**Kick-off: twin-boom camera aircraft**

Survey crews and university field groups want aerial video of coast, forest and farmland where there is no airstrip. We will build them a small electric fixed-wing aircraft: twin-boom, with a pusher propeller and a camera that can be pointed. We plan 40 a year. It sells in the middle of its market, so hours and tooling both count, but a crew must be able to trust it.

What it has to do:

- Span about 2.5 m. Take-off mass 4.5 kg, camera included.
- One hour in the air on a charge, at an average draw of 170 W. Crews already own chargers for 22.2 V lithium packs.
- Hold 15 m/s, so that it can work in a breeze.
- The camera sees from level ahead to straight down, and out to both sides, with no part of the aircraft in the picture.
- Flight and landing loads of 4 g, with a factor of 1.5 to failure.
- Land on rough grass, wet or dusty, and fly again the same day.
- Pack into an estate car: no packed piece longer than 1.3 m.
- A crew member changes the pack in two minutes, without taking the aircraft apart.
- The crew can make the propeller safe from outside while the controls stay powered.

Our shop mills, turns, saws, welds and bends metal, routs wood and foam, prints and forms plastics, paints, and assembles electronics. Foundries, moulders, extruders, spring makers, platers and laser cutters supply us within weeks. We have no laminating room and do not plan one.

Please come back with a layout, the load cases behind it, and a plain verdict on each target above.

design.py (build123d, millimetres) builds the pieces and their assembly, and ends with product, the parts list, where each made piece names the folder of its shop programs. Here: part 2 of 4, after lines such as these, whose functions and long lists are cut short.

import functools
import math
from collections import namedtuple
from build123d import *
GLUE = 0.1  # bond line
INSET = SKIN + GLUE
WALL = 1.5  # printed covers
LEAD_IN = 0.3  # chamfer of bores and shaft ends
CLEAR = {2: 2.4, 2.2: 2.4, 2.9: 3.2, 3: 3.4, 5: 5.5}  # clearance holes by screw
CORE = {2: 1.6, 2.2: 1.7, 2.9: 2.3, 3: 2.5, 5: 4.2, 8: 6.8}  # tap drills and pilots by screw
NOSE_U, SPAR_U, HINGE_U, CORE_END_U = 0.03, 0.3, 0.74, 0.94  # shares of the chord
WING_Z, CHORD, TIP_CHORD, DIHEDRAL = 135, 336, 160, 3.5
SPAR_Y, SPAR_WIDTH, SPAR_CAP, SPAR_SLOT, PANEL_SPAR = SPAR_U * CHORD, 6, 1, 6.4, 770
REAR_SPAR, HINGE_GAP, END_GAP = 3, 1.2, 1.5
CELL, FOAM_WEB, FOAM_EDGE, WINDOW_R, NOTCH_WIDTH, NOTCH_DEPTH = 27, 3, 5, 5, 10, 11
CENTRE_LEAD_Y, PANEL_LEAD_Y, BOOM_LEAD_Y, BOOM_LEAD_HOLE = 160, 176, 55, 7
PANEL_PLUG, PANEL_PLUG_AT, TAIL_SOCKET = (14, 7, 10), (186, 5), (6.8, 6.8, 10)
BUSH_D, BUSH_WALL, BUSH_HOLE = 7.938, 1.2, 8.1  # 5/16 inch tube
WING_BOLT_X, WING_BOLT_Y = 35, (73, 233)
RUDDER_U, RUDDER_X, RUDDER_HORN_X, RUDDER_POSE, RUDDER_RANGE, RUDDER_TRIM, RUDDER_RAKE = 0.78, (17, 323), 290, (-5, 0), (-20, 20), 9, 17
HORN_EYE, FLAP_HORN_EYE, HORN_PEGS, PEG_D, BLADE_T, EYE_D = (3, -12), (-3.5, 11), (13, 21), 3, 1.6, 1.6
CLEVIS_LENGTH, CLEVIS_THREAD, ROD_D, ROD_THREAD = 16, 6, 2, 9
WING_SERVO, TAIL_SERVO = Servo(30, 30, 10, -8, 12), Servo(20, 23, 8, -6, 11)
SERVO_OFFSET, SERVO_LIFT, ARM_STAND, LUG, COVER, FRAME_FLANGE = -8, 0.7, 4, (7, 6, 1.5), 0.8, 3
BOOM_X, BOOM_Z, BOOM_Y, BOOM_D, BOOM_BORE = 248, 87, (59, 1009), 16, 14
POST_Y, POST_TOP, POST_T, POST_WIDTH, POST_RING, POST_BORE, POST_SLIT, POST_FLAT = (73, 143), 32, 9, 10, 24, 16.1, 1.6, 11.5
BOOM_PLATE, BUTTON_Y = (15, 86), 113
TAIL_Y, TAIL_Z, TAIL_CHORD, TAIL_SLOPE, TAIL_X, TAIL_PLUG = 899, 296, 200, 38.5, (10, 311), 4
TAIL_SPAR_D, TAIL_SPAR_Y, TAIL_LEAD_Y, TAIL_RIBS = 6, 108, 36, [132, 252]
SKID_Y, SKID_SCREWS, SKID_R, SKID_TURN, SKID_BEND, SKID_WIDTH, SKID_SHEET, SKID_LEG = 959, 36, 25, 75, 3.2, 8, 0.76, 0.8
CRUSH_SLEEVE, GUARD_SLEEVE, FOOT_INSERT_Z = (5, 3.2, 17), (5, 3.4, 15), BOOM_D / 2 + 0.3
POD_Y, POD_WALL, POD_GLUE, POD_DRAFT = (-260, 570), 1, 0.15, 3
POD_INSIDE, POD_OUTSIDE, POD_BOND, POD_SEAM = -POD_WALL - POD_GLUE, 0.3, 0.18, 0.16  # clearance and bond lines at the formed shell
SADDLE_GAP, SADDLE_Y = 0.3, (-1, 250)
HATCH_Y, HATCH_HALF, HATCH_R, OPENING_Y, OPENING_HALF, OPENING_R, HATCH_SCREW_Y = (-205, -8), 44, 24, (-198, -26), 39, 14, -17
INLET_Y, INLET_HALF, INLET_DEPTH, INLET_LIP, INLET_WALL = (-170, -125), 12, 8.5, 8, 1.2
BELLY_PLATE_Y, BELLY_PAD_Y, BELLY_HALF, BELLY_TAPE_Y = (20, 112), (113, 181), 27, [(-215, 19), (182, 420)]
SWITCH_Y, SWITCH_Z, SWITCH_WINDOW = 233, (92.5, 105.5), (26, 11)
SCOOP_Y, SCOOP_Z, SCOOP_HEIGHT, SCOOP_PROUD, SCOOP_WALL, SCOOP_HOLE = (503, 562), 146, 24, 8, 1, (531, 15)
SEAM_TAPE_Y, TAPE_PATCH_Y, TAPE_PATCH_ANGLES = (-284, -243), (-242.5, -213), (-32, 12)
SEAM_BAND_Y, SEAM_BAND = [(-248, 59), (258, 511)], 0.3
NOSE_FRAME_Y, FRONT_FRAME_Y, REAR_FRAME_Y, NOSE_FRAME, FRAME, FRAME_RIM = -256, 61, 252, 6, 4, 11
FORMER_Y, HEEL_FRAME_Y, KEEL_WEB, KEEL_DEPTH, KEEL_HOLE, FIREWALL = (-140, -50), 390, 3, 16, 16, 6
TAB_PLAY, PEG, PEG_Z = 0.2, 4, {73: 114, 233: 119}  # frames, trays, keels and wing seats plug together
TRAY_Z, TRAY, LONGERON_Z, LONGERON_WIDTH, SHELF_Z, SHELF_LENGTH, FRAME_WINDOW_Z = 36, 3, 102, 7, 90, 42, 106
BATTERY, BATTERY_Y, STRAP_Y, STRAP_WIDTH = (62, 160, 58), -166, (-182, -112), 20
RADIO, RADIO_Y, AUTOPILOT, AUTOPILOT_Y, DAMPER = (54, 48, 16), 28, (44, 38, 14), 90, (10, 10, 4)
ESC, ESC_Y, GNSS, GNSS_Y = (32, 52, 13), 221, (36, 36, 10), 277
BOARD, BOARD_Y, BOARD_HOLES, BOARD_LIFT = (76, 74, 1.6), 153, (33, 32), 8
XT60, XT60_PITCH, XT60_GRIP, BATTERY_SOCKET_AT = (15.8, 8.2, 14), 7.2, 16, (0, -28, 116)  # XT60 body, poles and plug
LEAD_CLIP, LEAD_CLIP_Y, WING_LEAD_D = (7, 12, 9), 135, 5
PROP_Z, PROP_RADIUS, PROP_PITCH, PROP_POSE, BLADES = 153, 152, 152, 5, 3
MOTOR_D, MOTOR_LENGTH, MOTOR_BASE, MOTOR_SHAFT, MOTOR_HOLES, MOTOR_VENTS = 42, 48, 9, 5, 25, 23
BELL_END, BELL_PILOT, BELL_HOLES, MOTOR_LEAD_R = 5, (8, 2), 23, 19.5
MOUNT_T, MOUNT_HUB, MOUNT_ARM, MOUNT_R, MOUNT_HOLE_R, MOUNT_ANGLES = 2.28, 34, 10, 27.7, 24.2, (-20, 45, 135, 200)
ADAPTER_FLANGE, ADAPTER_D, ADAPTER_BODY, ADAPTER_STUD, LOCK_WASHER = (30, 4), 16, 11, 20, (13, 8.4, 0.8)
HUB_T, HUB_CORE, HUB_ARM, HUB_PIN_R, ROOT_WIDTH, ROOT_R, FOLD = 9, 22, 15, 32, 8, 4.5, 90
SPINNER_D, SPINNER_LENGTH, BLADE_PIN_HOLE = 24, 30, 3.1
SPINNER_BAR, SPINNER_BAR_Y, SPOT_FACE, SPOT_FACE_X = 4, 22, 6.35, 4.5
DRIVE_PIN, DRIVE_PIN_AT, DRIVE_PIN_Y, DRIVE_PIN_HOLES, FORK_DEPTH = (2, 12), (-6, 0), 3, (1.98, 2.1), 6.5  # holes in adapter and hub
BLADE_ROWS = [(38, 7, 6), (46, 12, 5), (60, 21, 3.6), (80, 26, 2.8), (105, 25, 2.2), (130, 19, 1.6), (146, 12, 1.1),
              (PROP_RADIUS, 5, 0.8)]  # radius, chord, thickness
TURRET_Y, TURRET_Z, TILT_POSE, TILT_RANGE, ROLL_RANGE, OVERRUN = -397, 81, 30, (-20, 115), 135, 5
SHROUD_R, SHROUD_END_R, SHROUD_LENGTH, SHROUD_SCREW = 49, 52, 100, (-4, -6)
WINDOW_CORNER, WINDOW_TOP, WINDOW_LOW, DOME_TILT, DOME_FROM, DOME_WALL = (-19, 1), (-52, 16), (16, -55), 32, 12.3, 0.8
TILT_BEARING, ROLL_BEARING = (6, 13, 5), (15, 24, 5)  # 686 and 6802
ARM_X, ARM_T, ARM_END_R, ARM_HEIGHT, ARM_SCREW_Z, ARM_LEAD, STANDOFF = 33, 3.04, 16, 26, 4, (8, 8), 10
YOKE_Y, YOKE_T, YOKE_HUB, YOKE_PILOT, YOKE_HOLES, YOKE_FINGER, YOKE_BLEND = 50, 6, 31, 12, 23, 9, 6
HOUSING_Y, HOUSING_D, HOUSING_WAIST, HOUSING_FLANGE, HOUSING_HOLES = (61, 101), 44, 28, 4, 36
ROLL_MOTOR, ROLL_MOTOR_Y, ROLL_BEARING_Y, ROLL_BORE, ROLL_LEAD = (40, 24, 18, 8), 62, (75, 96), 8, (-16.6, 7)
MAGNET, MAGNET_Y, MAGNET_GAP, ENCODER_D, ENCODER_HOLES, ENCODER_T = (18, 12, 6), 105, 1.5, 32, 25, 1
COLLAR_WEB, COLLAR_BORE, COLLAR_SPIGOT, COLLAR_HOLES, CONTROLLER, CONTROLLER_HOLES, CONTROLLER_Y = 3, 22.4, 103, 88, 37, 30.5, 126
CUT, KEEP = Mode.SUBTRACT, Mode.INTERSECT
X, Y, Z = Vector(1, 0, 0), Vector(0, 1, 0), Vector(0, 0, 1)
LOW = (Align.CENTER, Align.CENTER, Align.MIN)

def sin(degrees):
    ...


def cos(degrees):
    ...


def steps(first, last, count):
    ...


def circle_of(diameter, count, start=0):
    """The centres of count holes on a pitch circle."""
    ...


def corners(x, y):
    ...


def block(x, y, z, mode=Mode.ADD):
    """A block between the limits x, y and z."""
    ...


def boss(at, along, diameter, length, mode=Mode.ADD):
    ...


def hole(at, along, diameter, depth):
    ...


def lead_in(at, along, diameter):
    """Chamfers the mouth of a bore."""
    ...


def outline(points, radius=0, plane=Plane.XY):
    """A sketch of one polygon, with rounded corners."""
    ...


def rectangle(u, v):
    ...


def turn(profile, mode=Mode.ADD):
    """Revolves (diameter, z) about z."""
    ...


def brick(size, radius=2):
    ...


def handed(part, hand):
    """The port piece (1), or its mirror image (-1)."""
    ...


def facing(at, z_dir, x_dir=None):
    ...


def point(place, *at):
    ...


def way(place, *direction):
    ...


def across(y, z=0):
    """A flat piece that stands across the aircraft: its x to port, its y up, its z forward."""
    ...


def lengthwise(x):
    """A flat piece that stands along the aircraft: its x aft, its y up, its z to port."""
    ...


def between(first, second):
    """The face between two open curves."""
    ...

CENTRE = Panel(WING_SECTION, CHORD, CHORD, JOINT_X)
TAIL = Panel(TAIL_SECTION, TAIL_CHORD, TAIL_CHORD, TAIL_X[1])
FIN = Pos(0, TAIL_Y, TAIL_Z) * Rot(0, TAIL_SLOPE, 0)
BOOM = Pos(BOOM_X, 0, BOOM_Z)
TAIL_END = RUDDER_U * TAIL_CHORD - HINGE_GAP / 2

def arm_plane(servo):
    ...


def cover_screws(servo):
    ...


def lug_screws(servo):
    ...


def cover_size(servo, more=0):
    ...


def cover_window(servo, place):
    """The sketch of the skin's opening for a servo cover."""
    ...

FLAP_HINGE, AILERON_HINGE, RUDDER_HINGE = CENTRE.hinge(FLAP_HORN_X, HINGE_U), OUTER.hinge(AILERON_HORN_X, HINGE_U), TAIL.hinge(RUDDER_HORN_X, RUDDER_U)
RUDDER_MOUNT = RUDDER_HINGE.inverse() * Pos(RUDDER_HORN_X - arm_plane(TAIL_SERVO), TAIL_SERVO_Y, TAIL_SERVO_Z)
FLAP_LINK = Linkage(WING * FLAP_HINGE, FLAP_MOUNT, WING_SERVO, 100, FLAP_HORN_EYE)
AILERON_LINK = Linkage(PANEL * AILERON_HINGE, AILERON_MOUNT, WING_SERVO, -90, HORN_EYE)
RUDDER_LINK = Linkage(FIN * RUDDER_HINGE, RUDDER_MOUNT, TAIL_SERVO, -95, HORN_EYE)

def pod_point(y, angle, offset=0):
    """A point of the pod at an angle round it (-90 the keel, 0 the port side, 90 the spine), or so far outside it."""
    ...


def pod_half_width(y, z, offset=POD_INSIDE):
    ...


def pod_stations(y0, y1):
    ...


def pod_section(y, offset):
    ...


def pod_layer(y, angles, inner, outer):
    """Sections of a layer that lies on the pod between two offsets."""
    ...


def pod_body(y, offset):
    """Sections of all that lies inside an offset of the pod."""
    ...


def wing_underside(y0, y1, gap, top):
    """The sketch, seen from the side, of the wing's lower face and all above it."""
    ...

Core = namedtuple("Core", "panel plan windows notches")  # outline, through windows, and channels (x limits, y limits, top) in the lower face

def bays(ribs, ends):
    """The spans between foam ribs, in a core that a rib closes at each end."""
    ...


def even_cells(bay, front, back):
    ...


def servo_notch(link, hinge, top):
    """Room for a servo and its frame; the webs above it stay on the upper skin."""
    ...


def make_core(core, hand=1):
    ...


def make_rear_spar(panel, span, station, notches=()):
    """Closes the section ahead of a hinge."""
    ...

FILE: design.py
def make_servo_frame(servo):
    """Glued inside the skin, it takes the servo's lugs and the cover."""
    half_y, lug_top = servo.y / 2 + 0.3, SERVO_LIFT + (servo.z + LUG[2]) / 2
    with BuildPart() as part:
        with BuildSketch():
            RectangleRounded(*cover_size(servo, FRAME_FLANGE), 6)
        extrude(amount=1.2)
        for x, y in cover_screws(servo):
            boss((x, y, 0), Z, 5.5, 6.5)
        for x, y in lug_screws(servo):
            block((x - 5.5, x + 5.5), (y, y + math.copysign(5, y)), (0, lug_top + 5.5))
            block((x - 5.5, x + 5.5), (y, math.copysign(half_y, y)), (0, lug_top + 5.5))
        block((SERVO_OFFSET - servo.x / 2 - 0.3, arm_plane(servo) + 5), (-half_y, half_y), (0, 20), CUT)
        block((SERVO_OFFSET - LUG[0] / 2 - 0.2, SERVO_OFFSET + LUG[0] / 2 + 0.2), (-half_y - LUG[1], half_y + LUG[1]), (0, lug_top), CUT)
        for x, y in cover_screws(servo) + lug_screws(servo):
            hole((x, y, 0), Z, CORE[2.2], 20)
    return part.part


def make_wing_servo_frame():
    return make_servo_frame(WING_SERVO)


def make_tail_servo_frame():
    return make_servo_frame(TAIL_SERVO)


def make_servo_cover(servo, slotted):
    with BuildPart() as part:
        with BuildSketch():
            RectangleRounded(*cover_size(servo), 5)
            with Locations(*cover_screws(servo)):
                Circle(CLEAR[2.2] / 2, mode=CUT)
            if slotted:
                with Locations((arm_plane(servo), servo.shaft)):
                    SlotOverall(17, 3, rotation=90, mode=CUT)
        extrude(amount=COVER / 2, both=True)
    return part.part


def make_flap_servo_cover():
    return make_servo_cover(WING_SERVO, False)


def make_aileron_servo_cover():
    return make_servo_cover(WING_SERVO, True)


def make_tail_servo_cover():
    return make_servo_cover(TAIL_SERVO, True)


def make_servo(servo):
    with BuildPart() as part:
        Box(servo.x, servo.y, servo.z)
        Box(LUG[0], servo.y + 2 * LUG[1], LUG[2])
        for _, y in lug_screws(servo):
            hole((0, y, -servo.z), Z, CLEAR[2.2], 2 * servo.z)
        hole((servo.x / 2, servo.shaft, 0), -X, 4.05, 6)
    return part.part


def make_servo_arm(servo):
    with BuildPart() as part:
        with BuildSketch(Plane.YZ):
            Circle(3.5)
            Polygon((0, -3), (servo.arm, -2), (servo.arm, 2), (0, 3), align=None)
            with Locations((servo.arm, 0)):
                Circle(2.2)
                Circle(EYE_D / 2, mode=CUT)
        extrude(amount=BLADE_T / 2, both=True)
        boss((0, 0, 0), -X, 7, ARM_STAND - 0.1)
        boss((0, 0, 0), -X, 4, ARM_STAND + 5.9)
    return part.part


def make_clevis():
    with BuildPart() as part:
        block((-1.5, 1.5), (0, CLEVIS_LENGTH - CLEVIS_THREAD), (-1.8, 1.8))
        boss((-1.5, 0, 0), X, 3.6, 3)
        block((-BLADE_T / 2 - 0.1, BLADE_T / 2 + 0.1), (-2, CLEVIS_LENGTH - CLEVIS_THREAD - 1), (-2, 2), CUT)
        boss((-1.5, 0, 0), X, EYE_D - 0.05, 3)
        boss((0, CLEVIS_LENGTH, 0), -Y, 3.4, CLEVIS_THREAD)
        hole((0, CLEVIS_LENGTH, 0), -Y, ROD_D, CLEVIS_THREAD)
    return part.part


ROD_START = CLEVIS_LENGTH - CLEVIS_THREAD + 1


def make_pushrod(link):
    with BuildPart() as part:
        Cylinder(ROD_D / 2, link.length() - 2 * ROD_START, align=LOW)
    return part.part


def make_flap_pushrod():
    return make_pushrod(FLAP_LINK)


def make_aileron_pushrod():
    return make_pushrod(AILERON_LINK)


def make_tail_pushrod():
    return make_pushrod(RUDDER_LINK)


# ---------------------------------------------------------------- booms and tail

SKID_HOLES = (SKID_Y - SKID_SCREWS, SKID_Y + SKID_SCREWS)
POST_THREAD, POST_PIN_THREAD = 12, 8


def make_boom():
    with BuildPart() as part:
        boss((0, BOOM_Y[0], 0), Y, BOOM_D, BOOM_Y[1] - BOOM_Y[0])
        hole((0, BOOM_Y[0], 0), Y, BOOM_BORE, BOOM_Y[1] - BOOM_Y[0])
        for y in (*POST_Y, *SKID_HOLES):  # each screw runs in a bonded sleeve, which keeps it off the servo lead
            hole((0, y, -BOOM_D), Z, CRUSH_SLEEVE[0] + GLUE, 2 * BOOM_D)
        hole((0, BUTTON_Y, 0), Z, 3, BOOM_D)
        hole((0, TAIL_Y + TAIL_LEAD_Y, 0), Z, BOOM_LEAD_HOLE, BOOM_D)
    return part.part


def make_boom_post():
    """A slit ring on a stem. One screw from below draws the slit shut and pins the boom."""
    with BuildPart() as part:
        with BuildSketch() as profile:
            Circle(POST_RING / 2)
            Rectangle(POST_WIDTH, POST_TOP, align=(Align.CENTER, Align.MIN))
            fillet([v for v in profile.vertices() if abs(abs(v.X) - POST_WIDTH / 2) < 0.01 and v.Y < POST_RING], 4)
            with Locations((0, -POST_FLAT)):
                Rectangle(POST_RING, 2, align=(Align.CENTER, Align.MAX), mode=CUT)
            Circle(POST_BORE / 2, mode=CUT)
            Rectangle(POST_RING, POST_SLIT, align=(Align.MIN, Align.CENTER), mode=CUT)
        extrude(amount=POST_T / 2, both=True)
        for side in (1, -1):
            lead_in((0, 0, side * POST_T / 2), Z * -side, POST_BORE)
        hole((0, 0, 0), -Y, CLEAR[3], POST_RING)
        hole((0, 0, 0), Y, CORE[3], POST_BORE / 2 + POST_PIN_THREAD + 3)
        hole((0, 0, 0), Y, 3, POST_BORE / 2 + POST_PIN_THREAD)
        hole((0, POST_TOP, 0), -Y, CORE[5], POST_THREAD + 3)
        hole((0, POST_TOP, 0), -Y, 5, POST_THREAD)
    return part.part


def make_boom_plate():
    """Fits the wing's lower face, and keys both posts."""
    middle, foot = sum(POST_Y) / 2, BOOM_Z + POST_TOP
    plan = rectangle((-BOOM_PLATE[0] / 2, BOOM_PLATE[0] / 2), (middle - BOOM_PLATE[1] / 2, middle + BOOM_PLATE[1] / 2))
    with BuildPart() as part:
        extrude(outline(plan, 2, Plane.XY.offset(foot - 1)), amount=10, dir=Z)
        extrude(wing_underside(50, 170, 0, 150), amount=20, both=True, mode=CUT)
        for y in POST_Y:
            block((-POST_WIDTH / 2 - 0.15, POST_WIDTH / 2 + 0.15), (y - POST_T / 2 - 0.15, y + POST_T / 2 + 0.15), (foot - 2, foot), CUT)
            hole((0, y, foot), Z, BUSH_HOLE + 0.2, 10)
    return part.part


def make_boom_button():
    """A push rivet; it is prised out before the boom is drawn from its posts."""
    with BuildPart() as part:
        turn([(0, -4), (2.4, -4), (3.7, -1.6), (3.7, -1.3), (2.9, -1.3), (2.9, 0), (5.5, 0), (5.5, 1), (3.5, 2.2), (0, 2.2)])
        block((-0.5, 0.5), (-3, 3), (-4, 0), CUT)  # the centre pin that spreads its legs is left out
    return part.part


SKID_Z = FOOT_INSERT_Z - CRUSH_SLEEVE[2]  # a sleeve through the boom takes the clamp of each screw
SKID_REACH, SKID_KNEE_R = SKID_SCREWS + 4, SKID_BEND + SKID_SHEET / 2
SKID_KNEE_X = (SKID_KNEE_R + SKID_R) * sin(SKID_TURN) + SKID_LEG * cos(SKID_TURN)


def make_skid():
    """A loop of strip between two tabs; x runs along the boom."""
    with BuildPart() as part:
        with BuildSketch(Plane.XZ):
            with BuildLine():
                tab = Line((-SKID_REACH, -SKID_SHEET / 2), (-SKID_KNEE_X, -SKID_SHEET / 2))
                knee = JernArc(tab @ 1, tab % 1, SKID_KNEE_R, -SKID_TURN)
                leg = Line(knee @ 1, knee @ 1 + (knee % 1) * SKID_LEG)
                loop = JernArc(leg @ 1, leg % 1, SKID_R, 2 * SKID_TURN)
                leg = Line(loop @ 1, loop @ 1 + (loop % 1) * SKID_LEG)
                knee = JernArc(leg @ 1, leg % 1, SKID_KNEE_R, -SKID_TURN)
                Line(knee @ 1, (SKID_REACH, -SKID_SHEET / 2))
            trace(line_width=SKID_SHEET)
        extrude(amount=SKID_WIDTH / 2, both=True)
        for x in (SKID_SCREWS, -SKID_SCREWS):
            hole((x, 0, 0), -Z, CLEAR[3], 2)
    return part.part


TAIL_INSIDE = (TAIL_X[0] + TAIL_PLUG + GLUE, TAIL_X[1] - TAIL_PLUG - GLUE)
TAIL_SKIN_X = (TAIL_X[0] + GLUE, TAIL_X[1] - GLUE)
TAIL_SPAR_X = (TAIL_X[0] - 4, RUDDER_X[1] - 10)


def tail_core():
    front, back = NOSE_U * TAIL_CHORD + GLUE, TAIL_END - REAR_SPAR - GLUE
    windows = [cell for bay in bays(TAIL_RIBS, TAIL_INSIDE) for cell in even_cells(bay, front + FOAM_EDGE, back - FOAM_EDGE)]
    (inboard, outboard), (_, rear), top = servo_notch(RUDDER_LINK, RUDDER_HINGE, 3.5)
    spar = ((TAIL_INSIDE[0] - 5, TAIL_INSIDE[1] + 5), (TAIL_SPAR_Y - SPAR_SLOT / 2, TAIL_SPAR_Y + SPAR_SLOT / 2), TAIL_SPAR_D / 2 + GLUE)
    return Core(TAIL, rectangle(TAIL_INSIDE, (front, back)), windows, [spar, ((inboard, outboard + 6), (TAIL_LEAD_Y - 6, rear), top)])


def make_tail_core(hand=1):
    return make_core(tail_core(), hand)


def make_tail_skin(side, hand=1):
    with BuildPart() as part:
        extrude(TAIL.skin(side, TAIL_SKIN_X[0], TAIL_END / TAIL_CHORD), amount=TAIL_SKIN_X[1] - TAIL_SKIN_X[0], dir=X)
        if side < 0:
            extrude(cover_window(TAIL_SERVO, RUDDER_HINGE * RUDDER_MOUNT), amount=4, both=True, mode=CUT)
    return handed(part.part, hand)


def make_tail_leading_edge():
    with BuildPart() as part:
        extrude(TAIL.nose(TAIL_SKIN_X[0], NOSE_U), amount=TAIL_SKIN_X[1] - TAIL_SKIN_X[0], dir=X)
    return part.part


def make_tail_hinge_spar():
    return make_rear_spar(TAIL, TAIL_SKIN_X, lambda x: TAIL_END)


def tail_stub(outer, plug, socket):
    """A hollow end of a tail panel, with a plug that enters the skins and a socket for the spar."""
    plug_end = (TAIL_END - REAR_SPAR - 0.3) / TAIL_CHORD
    with BuildPart() as part:
        extrude(TAIL.nose(outer[0], TAIL_END / TAIL_CHORD), amount=outer[1] - outer[0], dir=X)
        extrude(TAIL.profile(plug[0], NOSE_U + 0.003, plug_end, INSET), amount=plug[1] - plug[0], dir=X)
        inside = (min(outer[0], plug[0]), max(outer[1] - 1, plug[1]))
        for y0, y1 in ((9, TAIL_SPAR_Y - 4.5), (TAIL_SPAR_Y + 4.5, TAIL_END - REAR_SPAR - 2)):
            extrude(Plane.YZ.offset(inside[0]) * TAIL.rib(0, y0, y1, INSET + 0.9), amount=inside[1] - inside[0], dir=X, mode=CUT)
        hole((socket[0], TAIL_SPAR_Y, 0), X, TAIL_SPAR_D + 0.2, socket[1] - socket[0])
    return part.part


def make_apex_connector():
    plug = (TAIL_X[0], TAIL_X[0] + TAIL_PLUG)
    with BuildPart() as part:
        add(Rot(0, TAIL_SLOPE, 0) * tail_stub((-TAIL_X[0], TAIL_X[0]), plug, (TAIL_SPAR_X[0] - 0.2, plug[1])))
        split(bisect_by=Plane.YZ)
        mirror(about=Plane.YZ)
    return part.part


def make_tail_foot(hand=1):
    """Ends a tail panel in a saddle on the boom."""
    plug = (TAIL_X[1] - TAIL_PLUG, TAIL_X[1])
    boom = FIN.inverse() * BOOM
    up = way(boom, 0, 0, 1)
    with BuildPart() as part:
        add(tail_stub((TAIL_X[1], RUDDER_X[1]), plug, (plug[0], TAIL_SPAR_X[1] + 0.2)))
        with BuildPart(mode=Mode.PRIVATE) as saddle:
            boss(point(boom, 0, TAIL_Y, 0), Y, BOOM_D + 2.6, BOOM_Y[1] - TAIL_Y + 2)
            for y in SKID_HOLES:
                boss(point(boom, 0, y, 0), up, 9, 19)
            extrude(TAIL.profile(TAIL_X[1], NOSE_U, 0.7, 0.3), amount=RUDDER_X[1] - TAIL_X[1] - 0.3, dir=X, mode=KEEP)
        add(saddle.part)
        hole(point(boom, 0, TAIL_Y - 5, 0), Y, BOOM_D + 2 * GLUE, BOOM_Y[1] - TAIL_Y + 5.5)
        for y in SKID_HOLES:
            hole(point(boom, 0, y, 0), up, CRUSH_SLEEVE[0] + 0.3, FOOT_INSERT_Z)
            hole(point(boom, 0, y, 0), up, 4, FOOT_INSERT_Z + 6)
            hole(point(boom, 0, y, 0), up, CLEAR[3], 17)
        hole(point(boom, 0, TAIL_Y + TAIL_LEAD_Y, 0), up, BOOM_LEAD_HOLE, 11)
    return handed(part.part, hand)


# ---------------------------------------------------------------- pod

NOSE_BOLTS = circle_of(COLLAR_HOLES, 4, 45)
TRAY_TOP = TRAY_Z + TRAY


def top_plan(half, y, radius):
    """The sketch of an opening or cover on the pod's centre line, at half its height."""
    return outline(rectangle((-half, half), y), radius, Plane.XY.offset(TURRET_Z))


def switch_window(z, less=0):
    half = SWITCH_WINDOW[0] / 2 - less, SWITCH_WINDOW[1] / 2 - less
    return outline(rectangle((SWITCH_Y - half[0], SWITCH_Y + half[0]), (z - half[1], z + half[1])), 2 - less, Plane.YZ)


POD_BLANK_Y = (POD_Y[0] - 30, POD_Y[1] + 30)  # as formed, before the ends are trimmed
HATCH_NOTCH = 8


def make_pod_shell(hand=1):
    with BuildPart() as part:
        loft(pod_layer(POD_BLANK_Y, (-90, 90), -POD_WALL, 0))
        block((POD_SEAM / 2, 100), (POD_Y[0], POD_Y[1] - POD_GLUE), (-10, 200), KEEP)
        extrude(wing_underside(*SADDLE_Y, SADDLE_GAP, 170), amount=100, both=True, mode=CUT)
        extrude(top_plan(OPENING_HALF, OPENING_Y, OPENING_R), amount=100, dir=Z, mode=CUT)
        hole((0, HATCH_SCREW_Y, TURRET_Z), Z, HATCH_NOTCH, 100)
        hole((0, SCOOP_HOLE[0], SCOOP_Z), X, SCOOP_HOLE[1], 50)
        if hand > 0:
            for z in SWITCH_Z:
                extrude(switch_window(z), amount=100, dir=X, mode=CUT)
    return handed(part.part, hand)


def frame_outline(y, offset=POD_INSIDE):
    """The pod's inner section, laid flat."""
    return Plane(across(y)).to_local_coords(pod_section(y, offset))


def fitted_frame(y, thickness):
    """The outline of a frame that fits the pod with both its faces."""
    return frame_outline(y) & frame_outline(y + thickness)


def mortise(at, width, height):
    """Cuts the slot for a tab."""
    with Locations(at):
        Rectangle(width + TAB_PLAY, height + TAB_PLAY, mode=CUT)


def longeron_notches(y):
    inner = min(pod_half_width(y, z) for z in (LONGERON_Z, LONGERON_Z + TRAY)) - LONGERON_WIDTH - 0.3
    for hand in (1, -1):
        mortise((hand * (inner + LONGERON_WIDTH), LONGERON_Z + TRAY / 2), 2 * LONGERON_WIDTH, TRAY)


def keel_z(y, offset=POD_INSIDE - SEAM_BAND - GLUE):
    """The height of a keel's lower edge, on the glass tape."""
    return pod_point(y, -89, offset).Z


TRAY_TABS = {"battery": [(0, 20)], "avionics": [(28, 14), (-28, 14)]}  # middle and width
FORMER_TAB, KEEL_TAB, KEEL_TAB_Y, SHELF_TAB = (37, 8), 20, (-15, 222), 4
FIREWALL_Y = POD_Y[1] - MOTOR_LENGTH - MOUNT_T - FIREWALL
REAR_KEEL_TABS = [(round(keel_z(REAR_FRAME_Y)) + 3, 4), (round(keel_z(FIREWALL_Y + FIREWALL)) + 5, 6)]  # foot and height, in rear frame and firewall


def make_nose_frame():
    with BuildPart() as part:
        with BuildSketch():
            add(frame_outline(NOSE_FRAME_Y))
            with Locations((0, TURRET_Z)):
                Circle(36, mode=CUT)
                with Locations(*NOSE_BOLTS):
                    Circle(2.2, mode=CUT)
            for x, width in TRAY_TABS["battery"]:
                mortise((x, (TRAY_Z + TURRET_Z) / 2), width, TURRET_Z - TRAY_Z)
            longeron_notches(NOSE_FRAME_Y + NOSE_FRAME / 2)
        extrude(amount=NOSE_FRAME / 2, both=True)
    return part.part


def frame_window(y, low, high):
    half = [round(pod_half_width(y, z) - FRAME_RIM) for z in (low + 2, high - 4)]
    return outline([(-half[0], low), (half[0], low), (half[1], high), (-half[1], high)], 5)


def wing_frame(y, top, tabs, seat):
    """The sketch of a ring with a sill that carries the trays."""
    with BuildSketch() as sketch:
        add(frame_outline(y))
        with Locations((0, top)):
            Rectangle(200, 100, align=(Align.CENTER, Align.MIN), mode=CUT)
        for low, high in ((TRAY_TOP + 5, FRAME_WINDOW_Z), (TRAY_Z - 17, TRAY_Z - 6)):
            add(frame_window(y, low, high), mode=CUT)
        for x, width in tabs:
            mortise((x, TRAY_Z + TRAY / 2), width, TRAY)
        with Locations((WING_BOLT_X, PEG_Z[seat]), (-WING_BOLT_X, PEG_Z[seat])):
            Circle((PEG + TAB_PLAY) / 2, mode=CUT)
    return sketch.sketch


def make_front_wing_frame():
    top = WING_Z + CENTRE.z(-1, 0, FRONT_FRAME_Y + FRAME) - 0.5
    with BuildPart() as part:
        with BuildSketch():
            add(wing_frame(FRONT_FRAME_Y, top, TRAY_TABS["battery"] + TRAY_TABS["avionics"], WING_BOLT_Y[0]))
            longeron_notches(FRONT_FRAME_Y)
        extrude(amount=FRAME / 2, both=True)
    return part.part


SHELF_TONGUE = round(pod_half_width(REAR_FRAME_Y + FRAME, SHELF_Z) - FRAME_RIM) + SHELF_TAB


def make_rear_wing_frame():
    foot, height = REAR_KEEL_TABS[0]
    with BuildPart() as part:
        with BuildSketch():
            add(wing_frame(REAR_FRAME_Y + FRAME, 200, TRAY_TABS["avionics"], WING_BOLT_Y[1]))
            mortise((0, SHELF_Z + TRAY / 2), 2 * SHELF_TONGUE, TRAY)
            mortise((0, foot + height / 2), KEEL_WEB, height)
        extrude(amount=FRAME / 2, both=True)
    return part.part


def lap_z(y):
    """The height at which a keel and a frame that crosses it are halved into each other."""
    return round(keel_z(y) + (KEEL_DEPTH if y > REAR_FRAME_Y else TRAY_Z - keel_z(y)) / 2)


def astride_keel(y, top):
    """The sketch of a frame that stands across a keel, clear of the glass tape."""
    with BuildSketch() as sketch:
        add(fitted_frame(y - KEEL_WEB / 2, KEEL_WEB))
        add(outline(rectangle((-100, 100), (keel_z(y) + 3.5, top))), mode=KEEP)
    return sketch.sketch


def make_former(y):
    """Holds the belly and the keel under the battery."""
    with BuildPart() as part:
        with BuildSketch():
            add(astride_keel(y, TRAY_Z - GLUE))
            for hand in (1, -1):
                with Locations((hand * FORMER_TAB[0], TRAY_Z + 1)):
                    Rectangle(FORMER_TAB[1], TRAY)
                with Locations((hand * 19, TRAY_Z - 13)):
                    SlotOverall(24, 13, mode=CUT)
            mortise((0, lap_z(y) / 2), KEEL_WEB, lap_z(y))
        extrude(amount=KEEL_WEB / 2, both=True)
    return part.part


def make_front_former():
    return make_former(FORMER_Y[0])


def make_rear_former():
    return make_former(FORMER_Y[1])


HEEL_SILL = 32


def make_heel_frame():
    """Takes the landing where the belly ends."""
    with BuildPart() as part:
        with BuildSketch():
            add(astride_keel(HEEL_FRAME_Y, pod_point(HEEL_FRAME_Y, 90).Z - 3.5))
            with BuildSketch(mode=CUT):
                add(frame_outline(HEEL_FRAME_Y, POD_INSIDE - 8))
                add(outline(rectangle((-100, 100), (HEEL_SILL, pod_point(HEEL_FRAME_Y, 90).Z - 12))), mode=KEEP)
            mortise((0, lap_z(HEEL_FRAME_Y) / 2), KEEL_WEB, lap_z(HEEL_FRAME_Y))
        extrude(amount=KEEL_WEB / 2, both=True)
    return part.part


def make_keel(span, tab, holes, formers=(), straps=(), **edge):
    """Stands on the shells' seam and carries a landing up into the tray."""
    top = TRAY_Z - GLUE
    with BuildPart() as part:
        with BuildSketch():
            with BuildLine():
                foot = Spline(*[(y, keel_z(y, **edge)) for y in pod_stations(*span)])
                Polyline(foot @ 1, (span[1], top), (span[0], top), foot @ 0)
            make_face()
            with Locations((tab, TRAY_Z + 1)):
                Rectangle(KEEL_TAB, TRAY)
            with Locations(*[(y, (top + keel_z(y)) / 2) for y in holes]):
                Circle(KEEL_HOLE / 2, mode=CUT)
            for y in formers:
                mortise((y, TRAY_Z), KEEL_WEB, 2 * (TRAY_Z - lap_z(y)))
            for y in straps:
                mortise((y, TRAY_Z), STRAP_WIDTH + 2, 4)
        extrude(amount=KEEL_WEB / 2, both=True)
    return part.part


def make_front_keel():
    return make_keel(FRONT_BAY, KEEL_TAB_Y[0], (-160, -92, -70, -28, -4, 20, 44), FORMER_Y, STRAP_Y)


def make_middle_keel():
    return make_keel(REAR_BAY, KEEL_TAB_Y[1], steps(84, 234, 6), offset=POD_INSIDE)


def make_rear_keel():
    """Runs from the rear wing frame round the heel and up the neck to the firewall."""
    span = REAR_FRAME_Y + FRAME + GLUE, FIREWALL_Y - GLUE
    depth = lambda y: KEEL_DEPTH * math.hypot(1, (keel_z(y + 1) - keel_z(y - 1)) / 2)
    with BuildPart() as part:
        with BuildSketch():
            add(between(Edge.make_spline([(y, keel_z(y)) for y in steps(*span, 52)]), Edge.make_spline([(y, keel_z(y) + depth(y)) for y in steps(*span, 13)])))
            for y, (foot, height) in zip(span, REAR_KEEL_TABS):
                with Locations((y, foot + height / 2)):
                    Rectangle(2 * FRAME - 1, height)
            mortise((HEEL_FRAME_Y, lap_z(HEEL_FRAME_Y) + KEEL_DEPTH), KEEL_WEB, 2 * KEEL_DEPTH)
        extrude(amount=KEEL_WEB / 2, both=True)
    return part.part


def side_line(y, z, less=0):
    """Points along the pod's inner wall, for a flat piece that lies between two heights."""
    return [(min(pod_half_width(station, height) for height in z) - less, station) for station in steps(*y, round((y[1] - y[0]) / 8))]


def deck(y, z):
    """The sketch of a flat piece from wall to wall."""
    side = side_line(y, (z, z + TRAY))
    return between(Edge.make_spline(side), Edge.make_spline([(-x, station) for x, station in side]))


FRONT_BAY = (NOSE_FRAME_Y + NOSE_FRAME + GLUE, FRONT_FRAME_Y - GLUE)
REAR_BAY = (FRONT_FRAME_Y + FRAME + GLUE, REAR_FRAME_Y - GLUE)
BOARD_SCREWS = [(x, BOARD_Y + y) for x, y in corners(*BOARD_HOLES)]
STRAP_X = BATTERY[0] / 2 + 0.6


def tray_tabs(name, ends):
    """The tabs with which a tray enters the frames at its ends."""
    for x, width in TRAY_TABS[name]:
        with Locations(*[(x, y) for y in ends]):
            Rectangle(width, 2 * FRAME)


def make_battery_tray():
    with BuildPart() as part:
        with BuildSketch():
            add(deck(FRONT_BAY, TRAY_Z))
            tray_tabs("battery", FRONT_BAY)
            mortise((0, KEEL_TAB_Y[0]), KEEL_WEB, KEEL_TAB)
            for x, y in ((hand * FORMER_TAB[0], y) for hand in (1, -1) for y in FORMER_Y):
                mortise((x, y), FORMER_TAB[1], KEEL_WEB)
            with Locations(*[(hand * STRAP_X, y) for hand in (1, -1) for y in STRAP_Y]):
                RectangleRounded(3, STRAP_WIDTH + 2, 1, mode=CUT)
            for y, width, length in ((-220, 40, 40), (-147, 48, 42), (-67, 56, 54), (RADIO_Y, 34, 30)):
                with Locations((0, y)):
                    RectangleRounded(width, length, 8, mode=CUT)
        extrude(amount=TRAY / 2, both=True)
    return part.part


def make_avionics_tray():
    with BuildPart() as part:
        with BuildSketch():
            add(deck(REAR_BAY, TRAY_Z))
            tray_tabs("avionics", REAR_BAY)
            mortise((0, KEEL_TAB_Y[1]), KEEL_WEB, KEEL_TAB)
            with Locations(*BOARD_SCREWS):
                Circle(CLEAR[3] / 2, mode=CUT)
            for x, y, width, length in ((0, BOARD_Y, 52, 72), (0, AUTOPILOT_Y, 20, 30), (26, ESC_Y, 14, 44), (-26, ESC_Y, 14, 44)):
                with Locations((x, y)):
                    RectangleRounded(width, length, 6, mode=CUT)
        extrude(amount=TRAY / 2, both=True)
    return part.part


def make_receiver_shelf():
    """The receiver slides onto it through the rear frame's window."""
    with BuildPart() as part:
        extrude(deck((REAR_FRAME_Y + FRAME + GLUE, REAR_FRAME_Y + FRAME + SHELF_LENGTH), SHELF_Z), amount=TRAY / 2, both=True)
        block((-SHELF_TONGUE, SHELF_TONGUE), (REAR_FRAME_Y + GLUE, REAR_FRAME_Y + 2 * FRAME), (-TRAY / 2, TRAY / 2))
        for hand in (1, -1):
            hole((hand * 33, GNSS_Y, -TRAY), Z, 22, 2 * TRAY)
    return part.part


def make_longeron(y):
    heights = (LONGERON_Z, LONGERON_Z + TRAY)
    with BuildPart() as part:
        extrude(between(*(Edge.make_spline(side_line(y, heights, less)) for less in (0, LONGERON_WIDTH))), amount=TRAY / 2, both=True)
    return part.part


def make_front_longeron():
    return make_longeron((NOSE_FRAME_Y + NOSE_FRAME / 2, FRONT_FRAME_Y + FRAME / 2 - GLUE))


def make_rear_longeron():
    return make_longeron((FRONT_FRAME_Y + FRAME / 2 + GLUE, SWITCH_Y - 22))


SEAT_FOOT, SEAT_WIDTH, SEAT_INSERT = {73: 108, 233: 113.5}, 14, 8


def make_wing_seat(y, frame):
    """A beam from wall to wall under the wing, with inserts for two wing bolts and two pegged ribs to its frame."""
    foot, span = SEAT_FOOT[y], (min(y - SEAT_WIDTH / 2, frame), max(y + SEAT_WIDTH / 2, frame))
    with BuildPart() as part:
        block((-70, 70), (y - SEAT_WIDTH / 2, y + SEAT_WIDTH / 2), (foot, WING_Z))
        for x in ((-27, 27), (43, 54), (-43, -54)):
            block(x, (y - SEAT_WIDTH / 2 + WALL, y + SEAT_WIDTH / 2 - WALL), (foot, foot + 10.5), CUT)
        for hand in (1, -1):
            block((hand * (WING_BOLT_X - 4), hand * (WING_BOLT_X + 4)), span, (foot, WING_Z))
            hole((hand * WING_BOLT_X, y, foot), Z, CLEAR[5], 30)
            hole((hand * WING_BOLT_X, y, foot), Z, 6, SEAT_INSERT)
        extrude(wing_underside(span[0] - 5, span[1] + 5, 0, 170), amount=100, both=True, mode=CUT)
        loft(pod_body((span[0] - 5, span[1] + 5), POD_INSIDE), mode=KEEP)
        for hand in (1, -1):
            boss((hand * WING_BOLT_X, frame, PEG_Z[y]), Y * math.copysign(1, frame - y), PEG, FRAME)
    return part.part

def make_front_wing_seat():
    return make_wing_seat(WING_BOLT_Y[0], REAR_BAY[0])


def make_rear_wing_seat():
    return make_wing_seat(WING_BOLT_Y[1], REAR_BAY[1])


HATCH_SEAT = round(pod_point(HATCH_SCREW_Y, 90).Z, 1)
HATCH_TONGUE, HATCH_BOSS, HATCH_BOSS_HEIGHT = (24, 6, 2), HATCH_NOTCH - 0.6, 2.1


def make_hatch():
    """A tongue hooks under the deck in front; one screw holds the rear. A sunk ramp takes in the pod's cooling air, away from the ground."""
    front, (start, end) = OPENING_Y[0], INLET_Y
    first, last = (pod_point(y, 90, POD_OUTSIDE + WALL).Z for y in INLET_Y)
    trough = [(start - 4, first - 1.3), (end, last - 1.3), (end, last - INLET_DEPTH - INLET_WALL), (start - 4, first - 2.2)]
    ramp = [(start, first + 2), (start, first - 1.2), (end, last - INLET_DEPTH), (end + 1, last - INLET_DEPTH), (end + 1, last - 2.6), (end - INLET_LIP, last - 2.6),
            (end - INLET_LIP, last + 2)]
    under = min(pod_point(front - HATCH_TONGUE[1], angle, -POD_WALL - 0.3).Z for angle in (74, 90))
    with BuildPart() as part:
        loft(pod_layer((HATCH_Y[0] - 5, HATCH_Y[1] + 5), (20, 160), POD_OUTSIDE, POD_OUTSIDE + WALL))
        extrude(top_plan(HATCH_HALF, HATCH_Y, HATCH_R), amount=100, dir=Z, mode=KEEP)
        block((-HATCH_TONGUE[0] / 2, HATCH_TONGUE[0] / 2), (front + 0.5, front + 4), (under - HATCH_TONGUE[2], pod_point(front, 90).Z + 0.8))
        block((-HATCH_TONGUE[0] / 2, HATCH_TONGUE[0] / 2), (front - HATCH_TONGUE[1], front + 4), (under - HATCH_TONGUE[2], under))
        extrude(outline(trough, plane=Plane.YZ), amount=INLET_HALF + INLET_WALL, both=True)
        extrude(outline(ramp, plane=Plane.YZ), amount=INLET_HALF, both=True, mode=CUT)
        boss((0, HATCH_SCREW_Y, HATCH_SEAT), Z, HATCH_BOSS, HATCH_BOSS_HEIGHT)
        hole((0, HATCH_SCREW_Y, HATCH_SEAT - 2), Z, CLEAR[3], 10)
    return part.part


def make_hatch_block():
    """Glued under the deck, its boss rises through it to the hatch."""
    with BuildPart() as part:
        block((-18, 18), (HATCH_SCREW_Y - 7, HATCH_SCREW_Y + 7), (HATCH_SEAT - 4, HATCH_SEAT))
        loft(pod_body((HATCH_SCREW_Y - 15, HATCH_SCREW_Y + 15), POD_INSIDE), mode=KEEP)
        boss((0, HATCH_SCREW_Y, HATCH_SEAT), -Z, HATCH_BOSS, 8)
        hole((0, HATCH_SCREW_Y, HATCH_SEAT), -Z, 4, 8)
    return part.part


def belly_cover(y, radius):
    """Bonded by a land along each side, it bridges the pod's seam."""
    with BuildPart() as part:
        loft(pod_layer((y[0] - 5, y[1] + 5), (-120, -60), POD_OUTSIDE, POD_OUTSIDE + 1))
        for land in ((-115, -100), (-80, -65)):
            loft(pod_layer((y[0] - 3, y[1] + 3), land, POD_BOND, POD_OUTSIDE + 0.5))
        extrude(top_plan(BELLY_HALF, y, radius), amount=100, dir=-Z, mode=KEEP)
    return part.part


def make_belly_plate():
    """Takes the wear of landings."""
    return belly_cover(BELLY_PLATE_Y, 8)


def make_belly_pad():
    """The black wear pad behind it; the shell above it is closed."""
    return belly_cover(BELLY_PAD_Y, 3)


def make_belly_tape(y):
    with BuildPart() as part:
        loft(pod_layer(y, (-97, -83), 0.1, 0.6))
    return part.part


def make_seam_tape():
    with BuildPart() as part:
        loft(pod_layer(SEAM_TAPE_Y, (-179.5, 179.5), 0.2, 0.45))
    return part.part


def make_tape_patch():
    with BuildPart() as part:
        loft(pod_layer(TAPE_PATCH_Y, TAPE_PATCH_ANGLES, 0.2, 0.45))
    return part.part


def make_seam_band(y, angle, half):
    """Glass tape across the inside of the shells' seam."""
    with BuildPart() as part:
        loft(pod_layer(y, (angle - half, angle + half), POD_INSIDE - SEAM_BAND, POD_INSIDE))
    return part.part


def make_scoop(hand=1):
    """Leads cooling air through a hole in the nacelle to the motor."""
    side = pod_half_width(SCOOP_Y[0], SCOOP_Z, 0)
    with BuildPart() as part:
        for less, last, mode in ((0, SCOOP_Y[1], Mode.ADD), (SCOOP_WALL, SCOOP_Y[1] - 6, CUT)):
            for y, share in ((SCOOP_Y[0], 1), (SCOOP_HOLE[0] - 4, 0.96), (last, 0.4)):
                with BuildSketch(Plane(across(y, SCOOP_Z))):
                    with Locations((side - 7, 0)):
                        Ellipse((SCOOP_PROUD + 7) * share - less, (SCOOP_HEIGHT / 2 + 2) * share - less)
            loft(mode=mode)
        loft(pod_body((SCOOP_Y[0] - 5, SCOOP_Y[1] + 5), POD_BOND), mode=CUT)
    return handed(part.part, hand)


SWITCH_FACE, SWITCH_BACK, SOCKET_FACE, SAFETY_SWITCH = 59, 50, 54, (14, 7, 12)


def make_switch_panel():
    """Behind the two side windows: the arming socket below, the safety switch above."""
    with BuildPart() as part:
        block((SWITCH_BACK, 70), (SWITCH_Y - 17, SWITCH_Y + 17), (SWITCH_Z[0] - 9, SWITCH_Z[1] + 7.5))
        loft(pod_body((SWITCH_Y - 22, SWITCH_Y + 22), POD_INSIDE), mode=KEEP)
        for z, size in zip(SWITCH_Z, (XT60, SAFETY_SWITCH)):
            block((0, 70), (SWITCH_Y - size[0] / 2 - 0.15, SWITCH_Y + size[0] / 2 + 0.15), (z - size[1] / 2 - 0.15, z + size[1] / 2 + 0.15), CUT)
    return part.part


def make_socket_bracket():
    """A bridge on the longerons that holds the battery's socket just under the hatch; the mouth is y = 0, the longerons' top z = 0."""
    half, height, depth = XT60[0] / 2 + 0.15, BATTERY_SOCKET_AT[2] - LONGERON_Z - TRAY, XT60[2] - 2
    low, high = (height + side * (XT60[1] / 2 + 0.15) for side in (-1, 1))
    reach = round(pod_half_width(BATTERY_SOCKET_AT[1], LONGERON_Z + TRAY)) - 1.5
    with BuildPart() as part:
        block((-reach, reach), (0, depth + 4), (0, 2))
        extrude(outline([(-reach, 0), (reach, 0), (reach, 3), (half, high), (-half, high), (-reach, 3)], plane=Plane.XZ), amount=WALL, dir=Y)
        block((-half - 2, half + 2), (0, depth), (0, high + 2))
        for z in ((2, low - 2), (low, high)):
            block((-half, half), (0, depth), z, CUT)
    return part.part


def make_lifting_loop():
    """Webbing on top of the pack, by which it is slid aft and lifted out."""
    with BuildPart() as part:
        extrude(outline(rectangle((-BATTERY[0] / 2 + 6, BATTERY[0] / 2 - 6), (0, 18)), 5, Plane.XZ), amount=STRAP_WIDTH / 2, both=True)
        extrude(outline(rectangle((-BATTERY[0] / 2 + 7, BATTERY[0] / 2 - 7), (1, 17)), 4, Plane.XZ), amount=STRAP_WIDTH, both=True, mode=CUT)
    return part.part


def make_lead_clip():
    """Takes the pull of the wing lead off the autopilot."""
    with BuildPart() as part:
        Box(*LEAD_CLIP, align=LOW)
        hole((0, -LEAD_CLIP[1], LEAD_CLIP[2] - 4), Y, WING_LEAD_D, 2 * LEAD_CLIP[1])
        block((-1.5, 1.5), (-LEAD_CLIP[1], LEAD_CLIP[1]), (LEAD_CLIP[2] - 4, LEAD_CLIP[2]), CUT)
    return part.part


def make_strap():
    width, top = STRAP_X + 0.5, TRAY_TOP + BATTERY[2]
    with BuildPart() as part:
        extrude(outline(rectangle((-width, width), (TRAY_Z - 1, top + 1)), 1.2, Plane.XZ), amount=STRAP_WIDTH / 2, both=True)
        block((1 - width, width - 1), (-STRAP_WIDTH, STRAP_WIDTH), (TRAY_Z, top), CUT)
    return part.part


def make_power_board():
    with BuildPart() as part:
        with BuildSketch():
            RectangleRounded(*BOARD[:2], 3)
            with Locations(*corners(*BOARD_HOLES)):
                Circle(1.6, mode=CUT)
        extrude(amount=BOARD[2])
    return part.part


PLUG_GRIP, TAIL_PLUG_LENGTH = 0.06, 7


def keyed_tongue(size, grip=0):
    """The sketch of a plug's tongue, narrower along one side so that it enters one way only."""
    x, y = size[0] / 2 - 1.5, size[1] / 2 - 1.5 + grip / 2
    return outline([(-x, -y), (x, -y), (x - 1.5, y), (1.5 - x, y)])


def make_socket(size, flange=0):
    """Its mouth is z = 0, and its body lies above."""
    with BuildPart() as part:
        add(brick(size))
        extrude(keyed_tongue(size), amount=5, dir=Z, mode=CUT)
        if flange:
            block((-size[0] / 2 - 4, size[0] / 2 + 4), (-size[1] / 2 - 2, size[1] / 2 + 2), (flange, flange + 1.2))
    return part.part


def make_plug(size, length, grip=0):
    with BuildPart() as part:
        add(Pos(0, 0, -length) * brick((*size[:2], length)))
        extrude(keyed_tongue(size, grip), amount=4.5, dir=Z)
    return part.part


def make_arming_plug():
    """Its tab is pulled by hand or by a lanyard's hook."""
    length = SWITCH_FACE - SOCKET_FACE
    with BuildPart() as part:
        add(make_plug(XT60, length, PLUG_GRIP))
        extrude(outline(rectangle((-6, 6), (-length - 6, 2 - length)), 1.9, Plane.XZ), amount=1.5, both=True)
        hole((0, -2, -length - 3), Y, 3, 4)
    return part.part


def make_tail_socket():
    """Glued in the wing's skin ahead of a boom."""
    diameter, _, height = TAIL_SOCKET
    with BuildPart() as part:
        boss((0, 0, 0), Z, diameter, height)
        boss((0, 0, INSET), Z, diameter + 4, 1.2)
        extrude(keyed_tongue(TAIL_SOCKET), amount=5, dir=Z, mode=CUT)
    return part.part


def make_tail_plug():
    with BuildPart() as part:
        boss((0, 0, 0), -Z, TAIL_SOCKET[0], TAIL_PLUG_LENGTH)
        extrude(keyed_tongue(TAIL_SOCKET, PLUG_GRIP), amount=4.5, dir=Z)
    return part.part


def make_damper():
    return brick(DAMPER)


# ---------------------------------------------------------------- propeller drive, along the nacelle's z

# The motor stands on the firewall with its bell aft, so that its leads go forward from the base and never pass the bell.
MOTOR_SCREWS, BELL_SCREWS = circle_of(MOTOR_HOLES, 4), circle_of(BELL_HOLES, 4, 45)
MOUNT_SCREWS = [(MOUNT_HOLE_R * cos(angle), MOUNT_HOLE_R * sin(angle)) for angle in MOUNT_ANGLES]  # y points down
HUB_Y, MOUNT_Y = ADAPTER_BODY, -MOTOR_LENGTH - MOUNT_T
STUD_D, SPINNER_THREAD, FIREWALL_BORE, LEAD_WAY = 8, 13, 32, 16
RELIEF_Y, RELIEF = HUB_Y + HUB_T - 3, (6.2, 3)


def make_firewall():
    """Its bore passes the pod's cooling air and the motor's leads."""
    foot, height = REAR_KEEL_TABS[1]
    with BuildPart() as part:
        with BuildSketch():
            add(fitted_frame(FIREWALL_Y, FIREWALL))
            with Locations((0, PROP_Z)):
                Circle(FIREWALL_BORE / 2, mode=CUT)
                with Locations((0, -MOTOR_LEAD_R)):
                    RectangleRounded(LEAD_WAY, LEAD_WAY, 4, mode=CUT)
                with Locations(*[(x, -y) for x, y in MOUNT_SCREWS]):
                    Circle(2.2, mode=CUT)
            mortise((0, (foot + height) / 2), KEEL_WEB, foot + height)
        extrude(amount=FIREWALL / 2, both=True)
    return part.part


def make_motor_mount():
    """A spider that passes the nacelle's open end with the motor on it."""
    with BuildPart() as part:
        with BuildSketch():
            Circle(MOUNT_HUB / 2)
            for angle in MOUNT_ANGLES:
                Rectangle(MOUNT_R + 1, MOUNT_ARM, rotation=angle, align=(Align.MIN, Align.CENTER))
            Circle(MOUNT_R, mode=KEEP)
            Circle(5, mode=CUT)
            with Locations(*MOTOR_SCREWS, *MOUNT_SCREWS):
                Circle(CLEAR[3] / 2, mode=CUT)
            with Locations(*circle_of(MOTOR_VENTS, 4, 45)):
                Circle(3.2, mode=CUT)
        extrude(amount=MOUNT_T)
    return part.part


def make_motor_stator():
    base = -MOTOR_LENGTH
    with BuildPart() as part:
        turn([(MOTOR_SHAFT + 0.05, base), (MOTOR_D - 6, base), (MOTOR_D, base + 3), (MOTOR_D, base + MOTOR_BASE), (35, base + MOTOR_BASE), (35, -BELL_END - 2),
              (MOTOR_SHAFT + 0.05, -BELL_END - 2)])
        for x, y in MOTOR_SCREWS:
            hole((x, y, base), Z, 3, 7)
        for x, y in circle_of(MOTOR_VENTS, 4, 45):
            hole((x, y, base), Z, 6, MOTOR_LENGTH)
    return part.part


def make_motor_rotor():
    """The bell's end has a pilot and four threads for a bolt-on propeller adapter."""
    lip, (pilot, proud) = MOTOR_BASE + 0.5 - MOTOR_LENGTH, BELL_PILOT
    with BuildPart() as part:
        turn([(0, -MOTOR_LENGTH), (MOTOR_SHAFT, -MOTOR_LENGTH), (MOTOR_SHAFT, -BELL_END - 1.95), (12, -BELL_END - 1.95), (12, -BELL_END), (35.8, -BELL_END),
              (35.8, lip), (MOTOR_D, lip), (MOTOR_D, -2), (MOTOR_D - 4, 0), (pilot, 0), (pilot, proud - LEAD_IN), (pilot - 2 * LEAD_IN, proud), (0, proud)])
        for x, y in BELL_SCREWS:
            hole((x, y, 0), -Z, 3, BELL_END)
        for x, y in circle_of(ADAPTER_FLANGE[0], 4):
            hole((x, y, 0), -Z, 5.5, BELL_END)
    return part.part


def make_propeller_adapter():
    """Its flange sits on the bell's pilot and is held by four screws."""
    end, (neck, width), (flange, thickness) = HUB_Y + ADAPTER_STUD, RELIEF, ADAPTER_FLANGE
    with BuildPart() as part:
        turn([(0, 0), (flange - 1, 0), (flange, 0.5), (flange, thickness), (ADAPTER_D, thickness), (ADAPTER_D, HUB_Y), (STUD_D - 0.04, HUB_Y),
              (STUD_D - 0.04, RELIEF_Y), (neck, RELIEF_Y), (neck, RELIEF_Y + width),
              (STUD_D, RELIEF_Y + width), (STUD_D, end - 1), (STUD_D - 2, end), (0, end)])
        hole((0, 0, 0), Z, BELL_PILOT[0] + 0.02, BELL_PILOT[1] + 1)
        hole((0, 0, 0), Z, BELL_PILOT[0] - 0.2, BELL_PILOT[1] + 1.6)
        lead_in((0, 0, 0), Z, BELL_PILOT[0] + 0.02)
        for x, y in BELL_SCREWS:
            hole((x, y, 0), Z, CLEAR[3], thickness)
        hole((*DRIVE_PIN_AT, 0), Z, DRIVE_PIN_HOLES[0], ADAPTER_BODY)
    return part.part


def hub_profile():
    """The sketch of the hub: three forks on a core."""
    with BuildSketch() as sketch:
        Circle(HUB_CORE / 2)
        with PolarLocations(0, BLADES):
            Rectangle(HUB_PIN_R + ROOT_R, HUB_ARM, align=(Align.MIN, Align.CENTER))
        fillet([v for v in sketch.vertices() if math.hypot(v.X, v.Y) < HUB_CORE], 3)
        with PolarLocations(HUB_PIN_R - FORK_DEPTH, BLADES):
            RectangleRounded(3 * FORK_DEPTH, ROOT_WIDTH + 0.2, 2, align=(Align.MIN, Align.CENTER), mode=CUT)
        Circle(STUD_D / 2, mode=CUT)
    return sketch.sketch


BLADE_PLACES = [Rot(0, 0, 360 / BLADES * k) * Pos(HUB_PIN_R, 0, HUB_T / 2) for k in range(BLADES)]


def make_propeller_hub():
    with BuildPart() as part:
        extrude(hub_profile(), amount=HUB_T)
        lead_in((0, 0, 0), Z, STUD_D)
        hole((*DRIVE_PIN_AT, 0), Z, DRIVE_PIN_HOLES[1], HUB_T)
        for place in BLADE_PLACES:
            hole(point(place, 0, -HUB_ARM, 0), way(place, 0, 1, 0), BLADE_PIN_HOLE, 2 * HUB_ARM)
    return part.part


def make_spinner():
    """The nut that clamps the hub; a cross hole takes a bar."""
    with BuildPart() as part:
        with BuildSketch(Plane.XZ):
            with BuildLine():
                flank = RadiusArc((SPINNER_D / 2, 3), (1.5, SPINNER_LENGTH), -45)
                Polyline(flank @ 1, (0, SPINNER_LENGTH), (0, 0), (SPINNER_D / 2, 0), flank @ 0)
            make_face()
        revolve(axis=Axis.Z)
        hole((0, 0, 0), Z, CORE[8], SPINNER_THREAD + 4)
        hole((0, 0, 0), Z, STUD_D, SPINNER_THREAD)
        hole((-SPINNER_D, 0, SPINNER_BAR_Y), X, SPINNER_BAR, 2 * SPINNER_D)
        for side in (1, -1):
            hole((side * SPOT_FACE_X, 0, SPINNER_BAR_Y), X * side, SPOT_FACE, SPINNER_D)
    return part.part


def blade_section(radius, chord, thickness):
    """A lens between two arcs, set at the pitch angle of its radius."""
    place = Pos(radius - HUB_PIN_R, 0, 0) * Rot(-math.degrees(math.atan(PROP_PITCH / (2 * math.pi * radius))), 0, 0)
    edge = min(thickness / 4, 0.3)
    return between(*(Edge.make_spline([point(place, 0, -chord / 2 * cos(angle), side * (edge + (thickness / 2 - edge) * sin(angle) ** 1.5))
                                       for angle in steps(1, 179, 8)], parameters=steps(0, 1, 8)) for side in (1, -1)))


def make_blade():
    """Folding blade of a 12 x 6 inch propeller, about its pin. Its heel meets the floor of the hub's fork, so that it cannot swing forward."""
    with BuildPart() as part:
        loft([blade_section(*row) for row in BLADE_ROWS])
        boss((0, -ROOT_WIDTH / 2, 0), Y, 2 * ROOT_R, ROOT_WIDTH)
        block((0, 7), (-ROOT_WIDTH / 2, ROOT_WIDTH / 2), (-3.5, 3.5))
        block((0.02 - FORK_DEPTH, 0), (-2, 2), (-ROOT_R, -0.5))
        hole((0, -ROOT_WIDTH, 0), Y, BLADE_PIN_HOLE - 0.06, 2 * ROOT_WIDTH)
    return part.part


# ---------------------------------------------------------------- turret

AFT = facing((0, 0, 0), Y, X)  # round pieces of the roll axis: their z is the turret's y, their y points down
PORT = lengthwise(0)  # round pieces of the tilt axis: their z is the turret's x
DOME = Rot(90 + DOME_TILT, 0, 0)
DOME_R = SHROUD_R - WALL - POD_GLUE
SHROUD_PAD = ARM_X + ARM_T + STANDOFF + 0.06
ENCODER_SCREWS = circle_of(ENCODER_HOLES, 2, 135)
HOUSING_SCREWS, YOKE_SCREWS = circle_of(HOUSING_HOLES, 4), circle_of(YOKE_HOLES, 4, 45)
STOP_Y = (ROLL_MOTOR_Y + ROLL_MOTOR[3] + ROLL_BEARING_Y[0]) / 2
STOP_ANGLES = [-90 + side * (ROLL_RANGE + OVERRUN + 11) for side in (1, -1)]
ENCODER_Y = MAGNET_Y + MAGNET[2] + MAGNET_GAP
WEB_BACK = HOUSING_Y[1] + COLLAR_WEB
COLLAR_END, COLLAR_LUG = NOSE_FRAME_Y - TURRET_Y, 5
BALL_SEAT, MAGNET_SEAT, MAGNET_RIDGE = TILT_BEARING[1] + 0.03, MAGNET[0] + 0.05, 1.5  # bored after printing, with room for retaining compound


def make_shroud():
    """Turns with the fork, and covers all of the ball but its field of view."""
    with BuildPart() as part:
        with BuildSketch():
            with BuildLine():
                for less in (0, WALL):
                    nose = RadiusArc((0, less - SHROUD_R), (SHROUD_R - less, 0), less - SHROUD_R)
                    Line(nose @ 1, (SHROUD_END_R - less, SHROUD_LENGTH))
                Line((0, -SHROUD_R), (0, WALL - SHROUD_R))
                Line((SHROUD_END_R, SHROUD_LENGTH), (SHROUD_END_R - WALL, SHROUD_LENGTH))
            make_face()
        revolve(axis=Axis.Y)
        extrude(outline([WINDOW_TOP, (WINDOW_TOP[0], WINDOW_LOW[1]), WINDOW_LOW, WINDOW_CORNER], 4, Plane.YZ), amount=60, both=True, mode=CUT)
        for hand in (1, -1):
            boss((hand * SHROUD_PAD, *SHROUD_SCREW), X * hand, 7, WALL)
            hole((hand * (SHROUD_PAD + WALL), *SHROUD_SCREW), X * hand, 6, 5)
            hole((0, *SHROUD_SCREW), X * hand, CLEAR[3], 60)
    return part.part


def make_dome():
    with BuildPart() as part:
        Sphere(DOME_R)
        Sphere(DOME_R - DOME_WALL, mode=CUT)
        split(bisect_by=Plane.XY.offset(DOME_FROM))
    return part.part
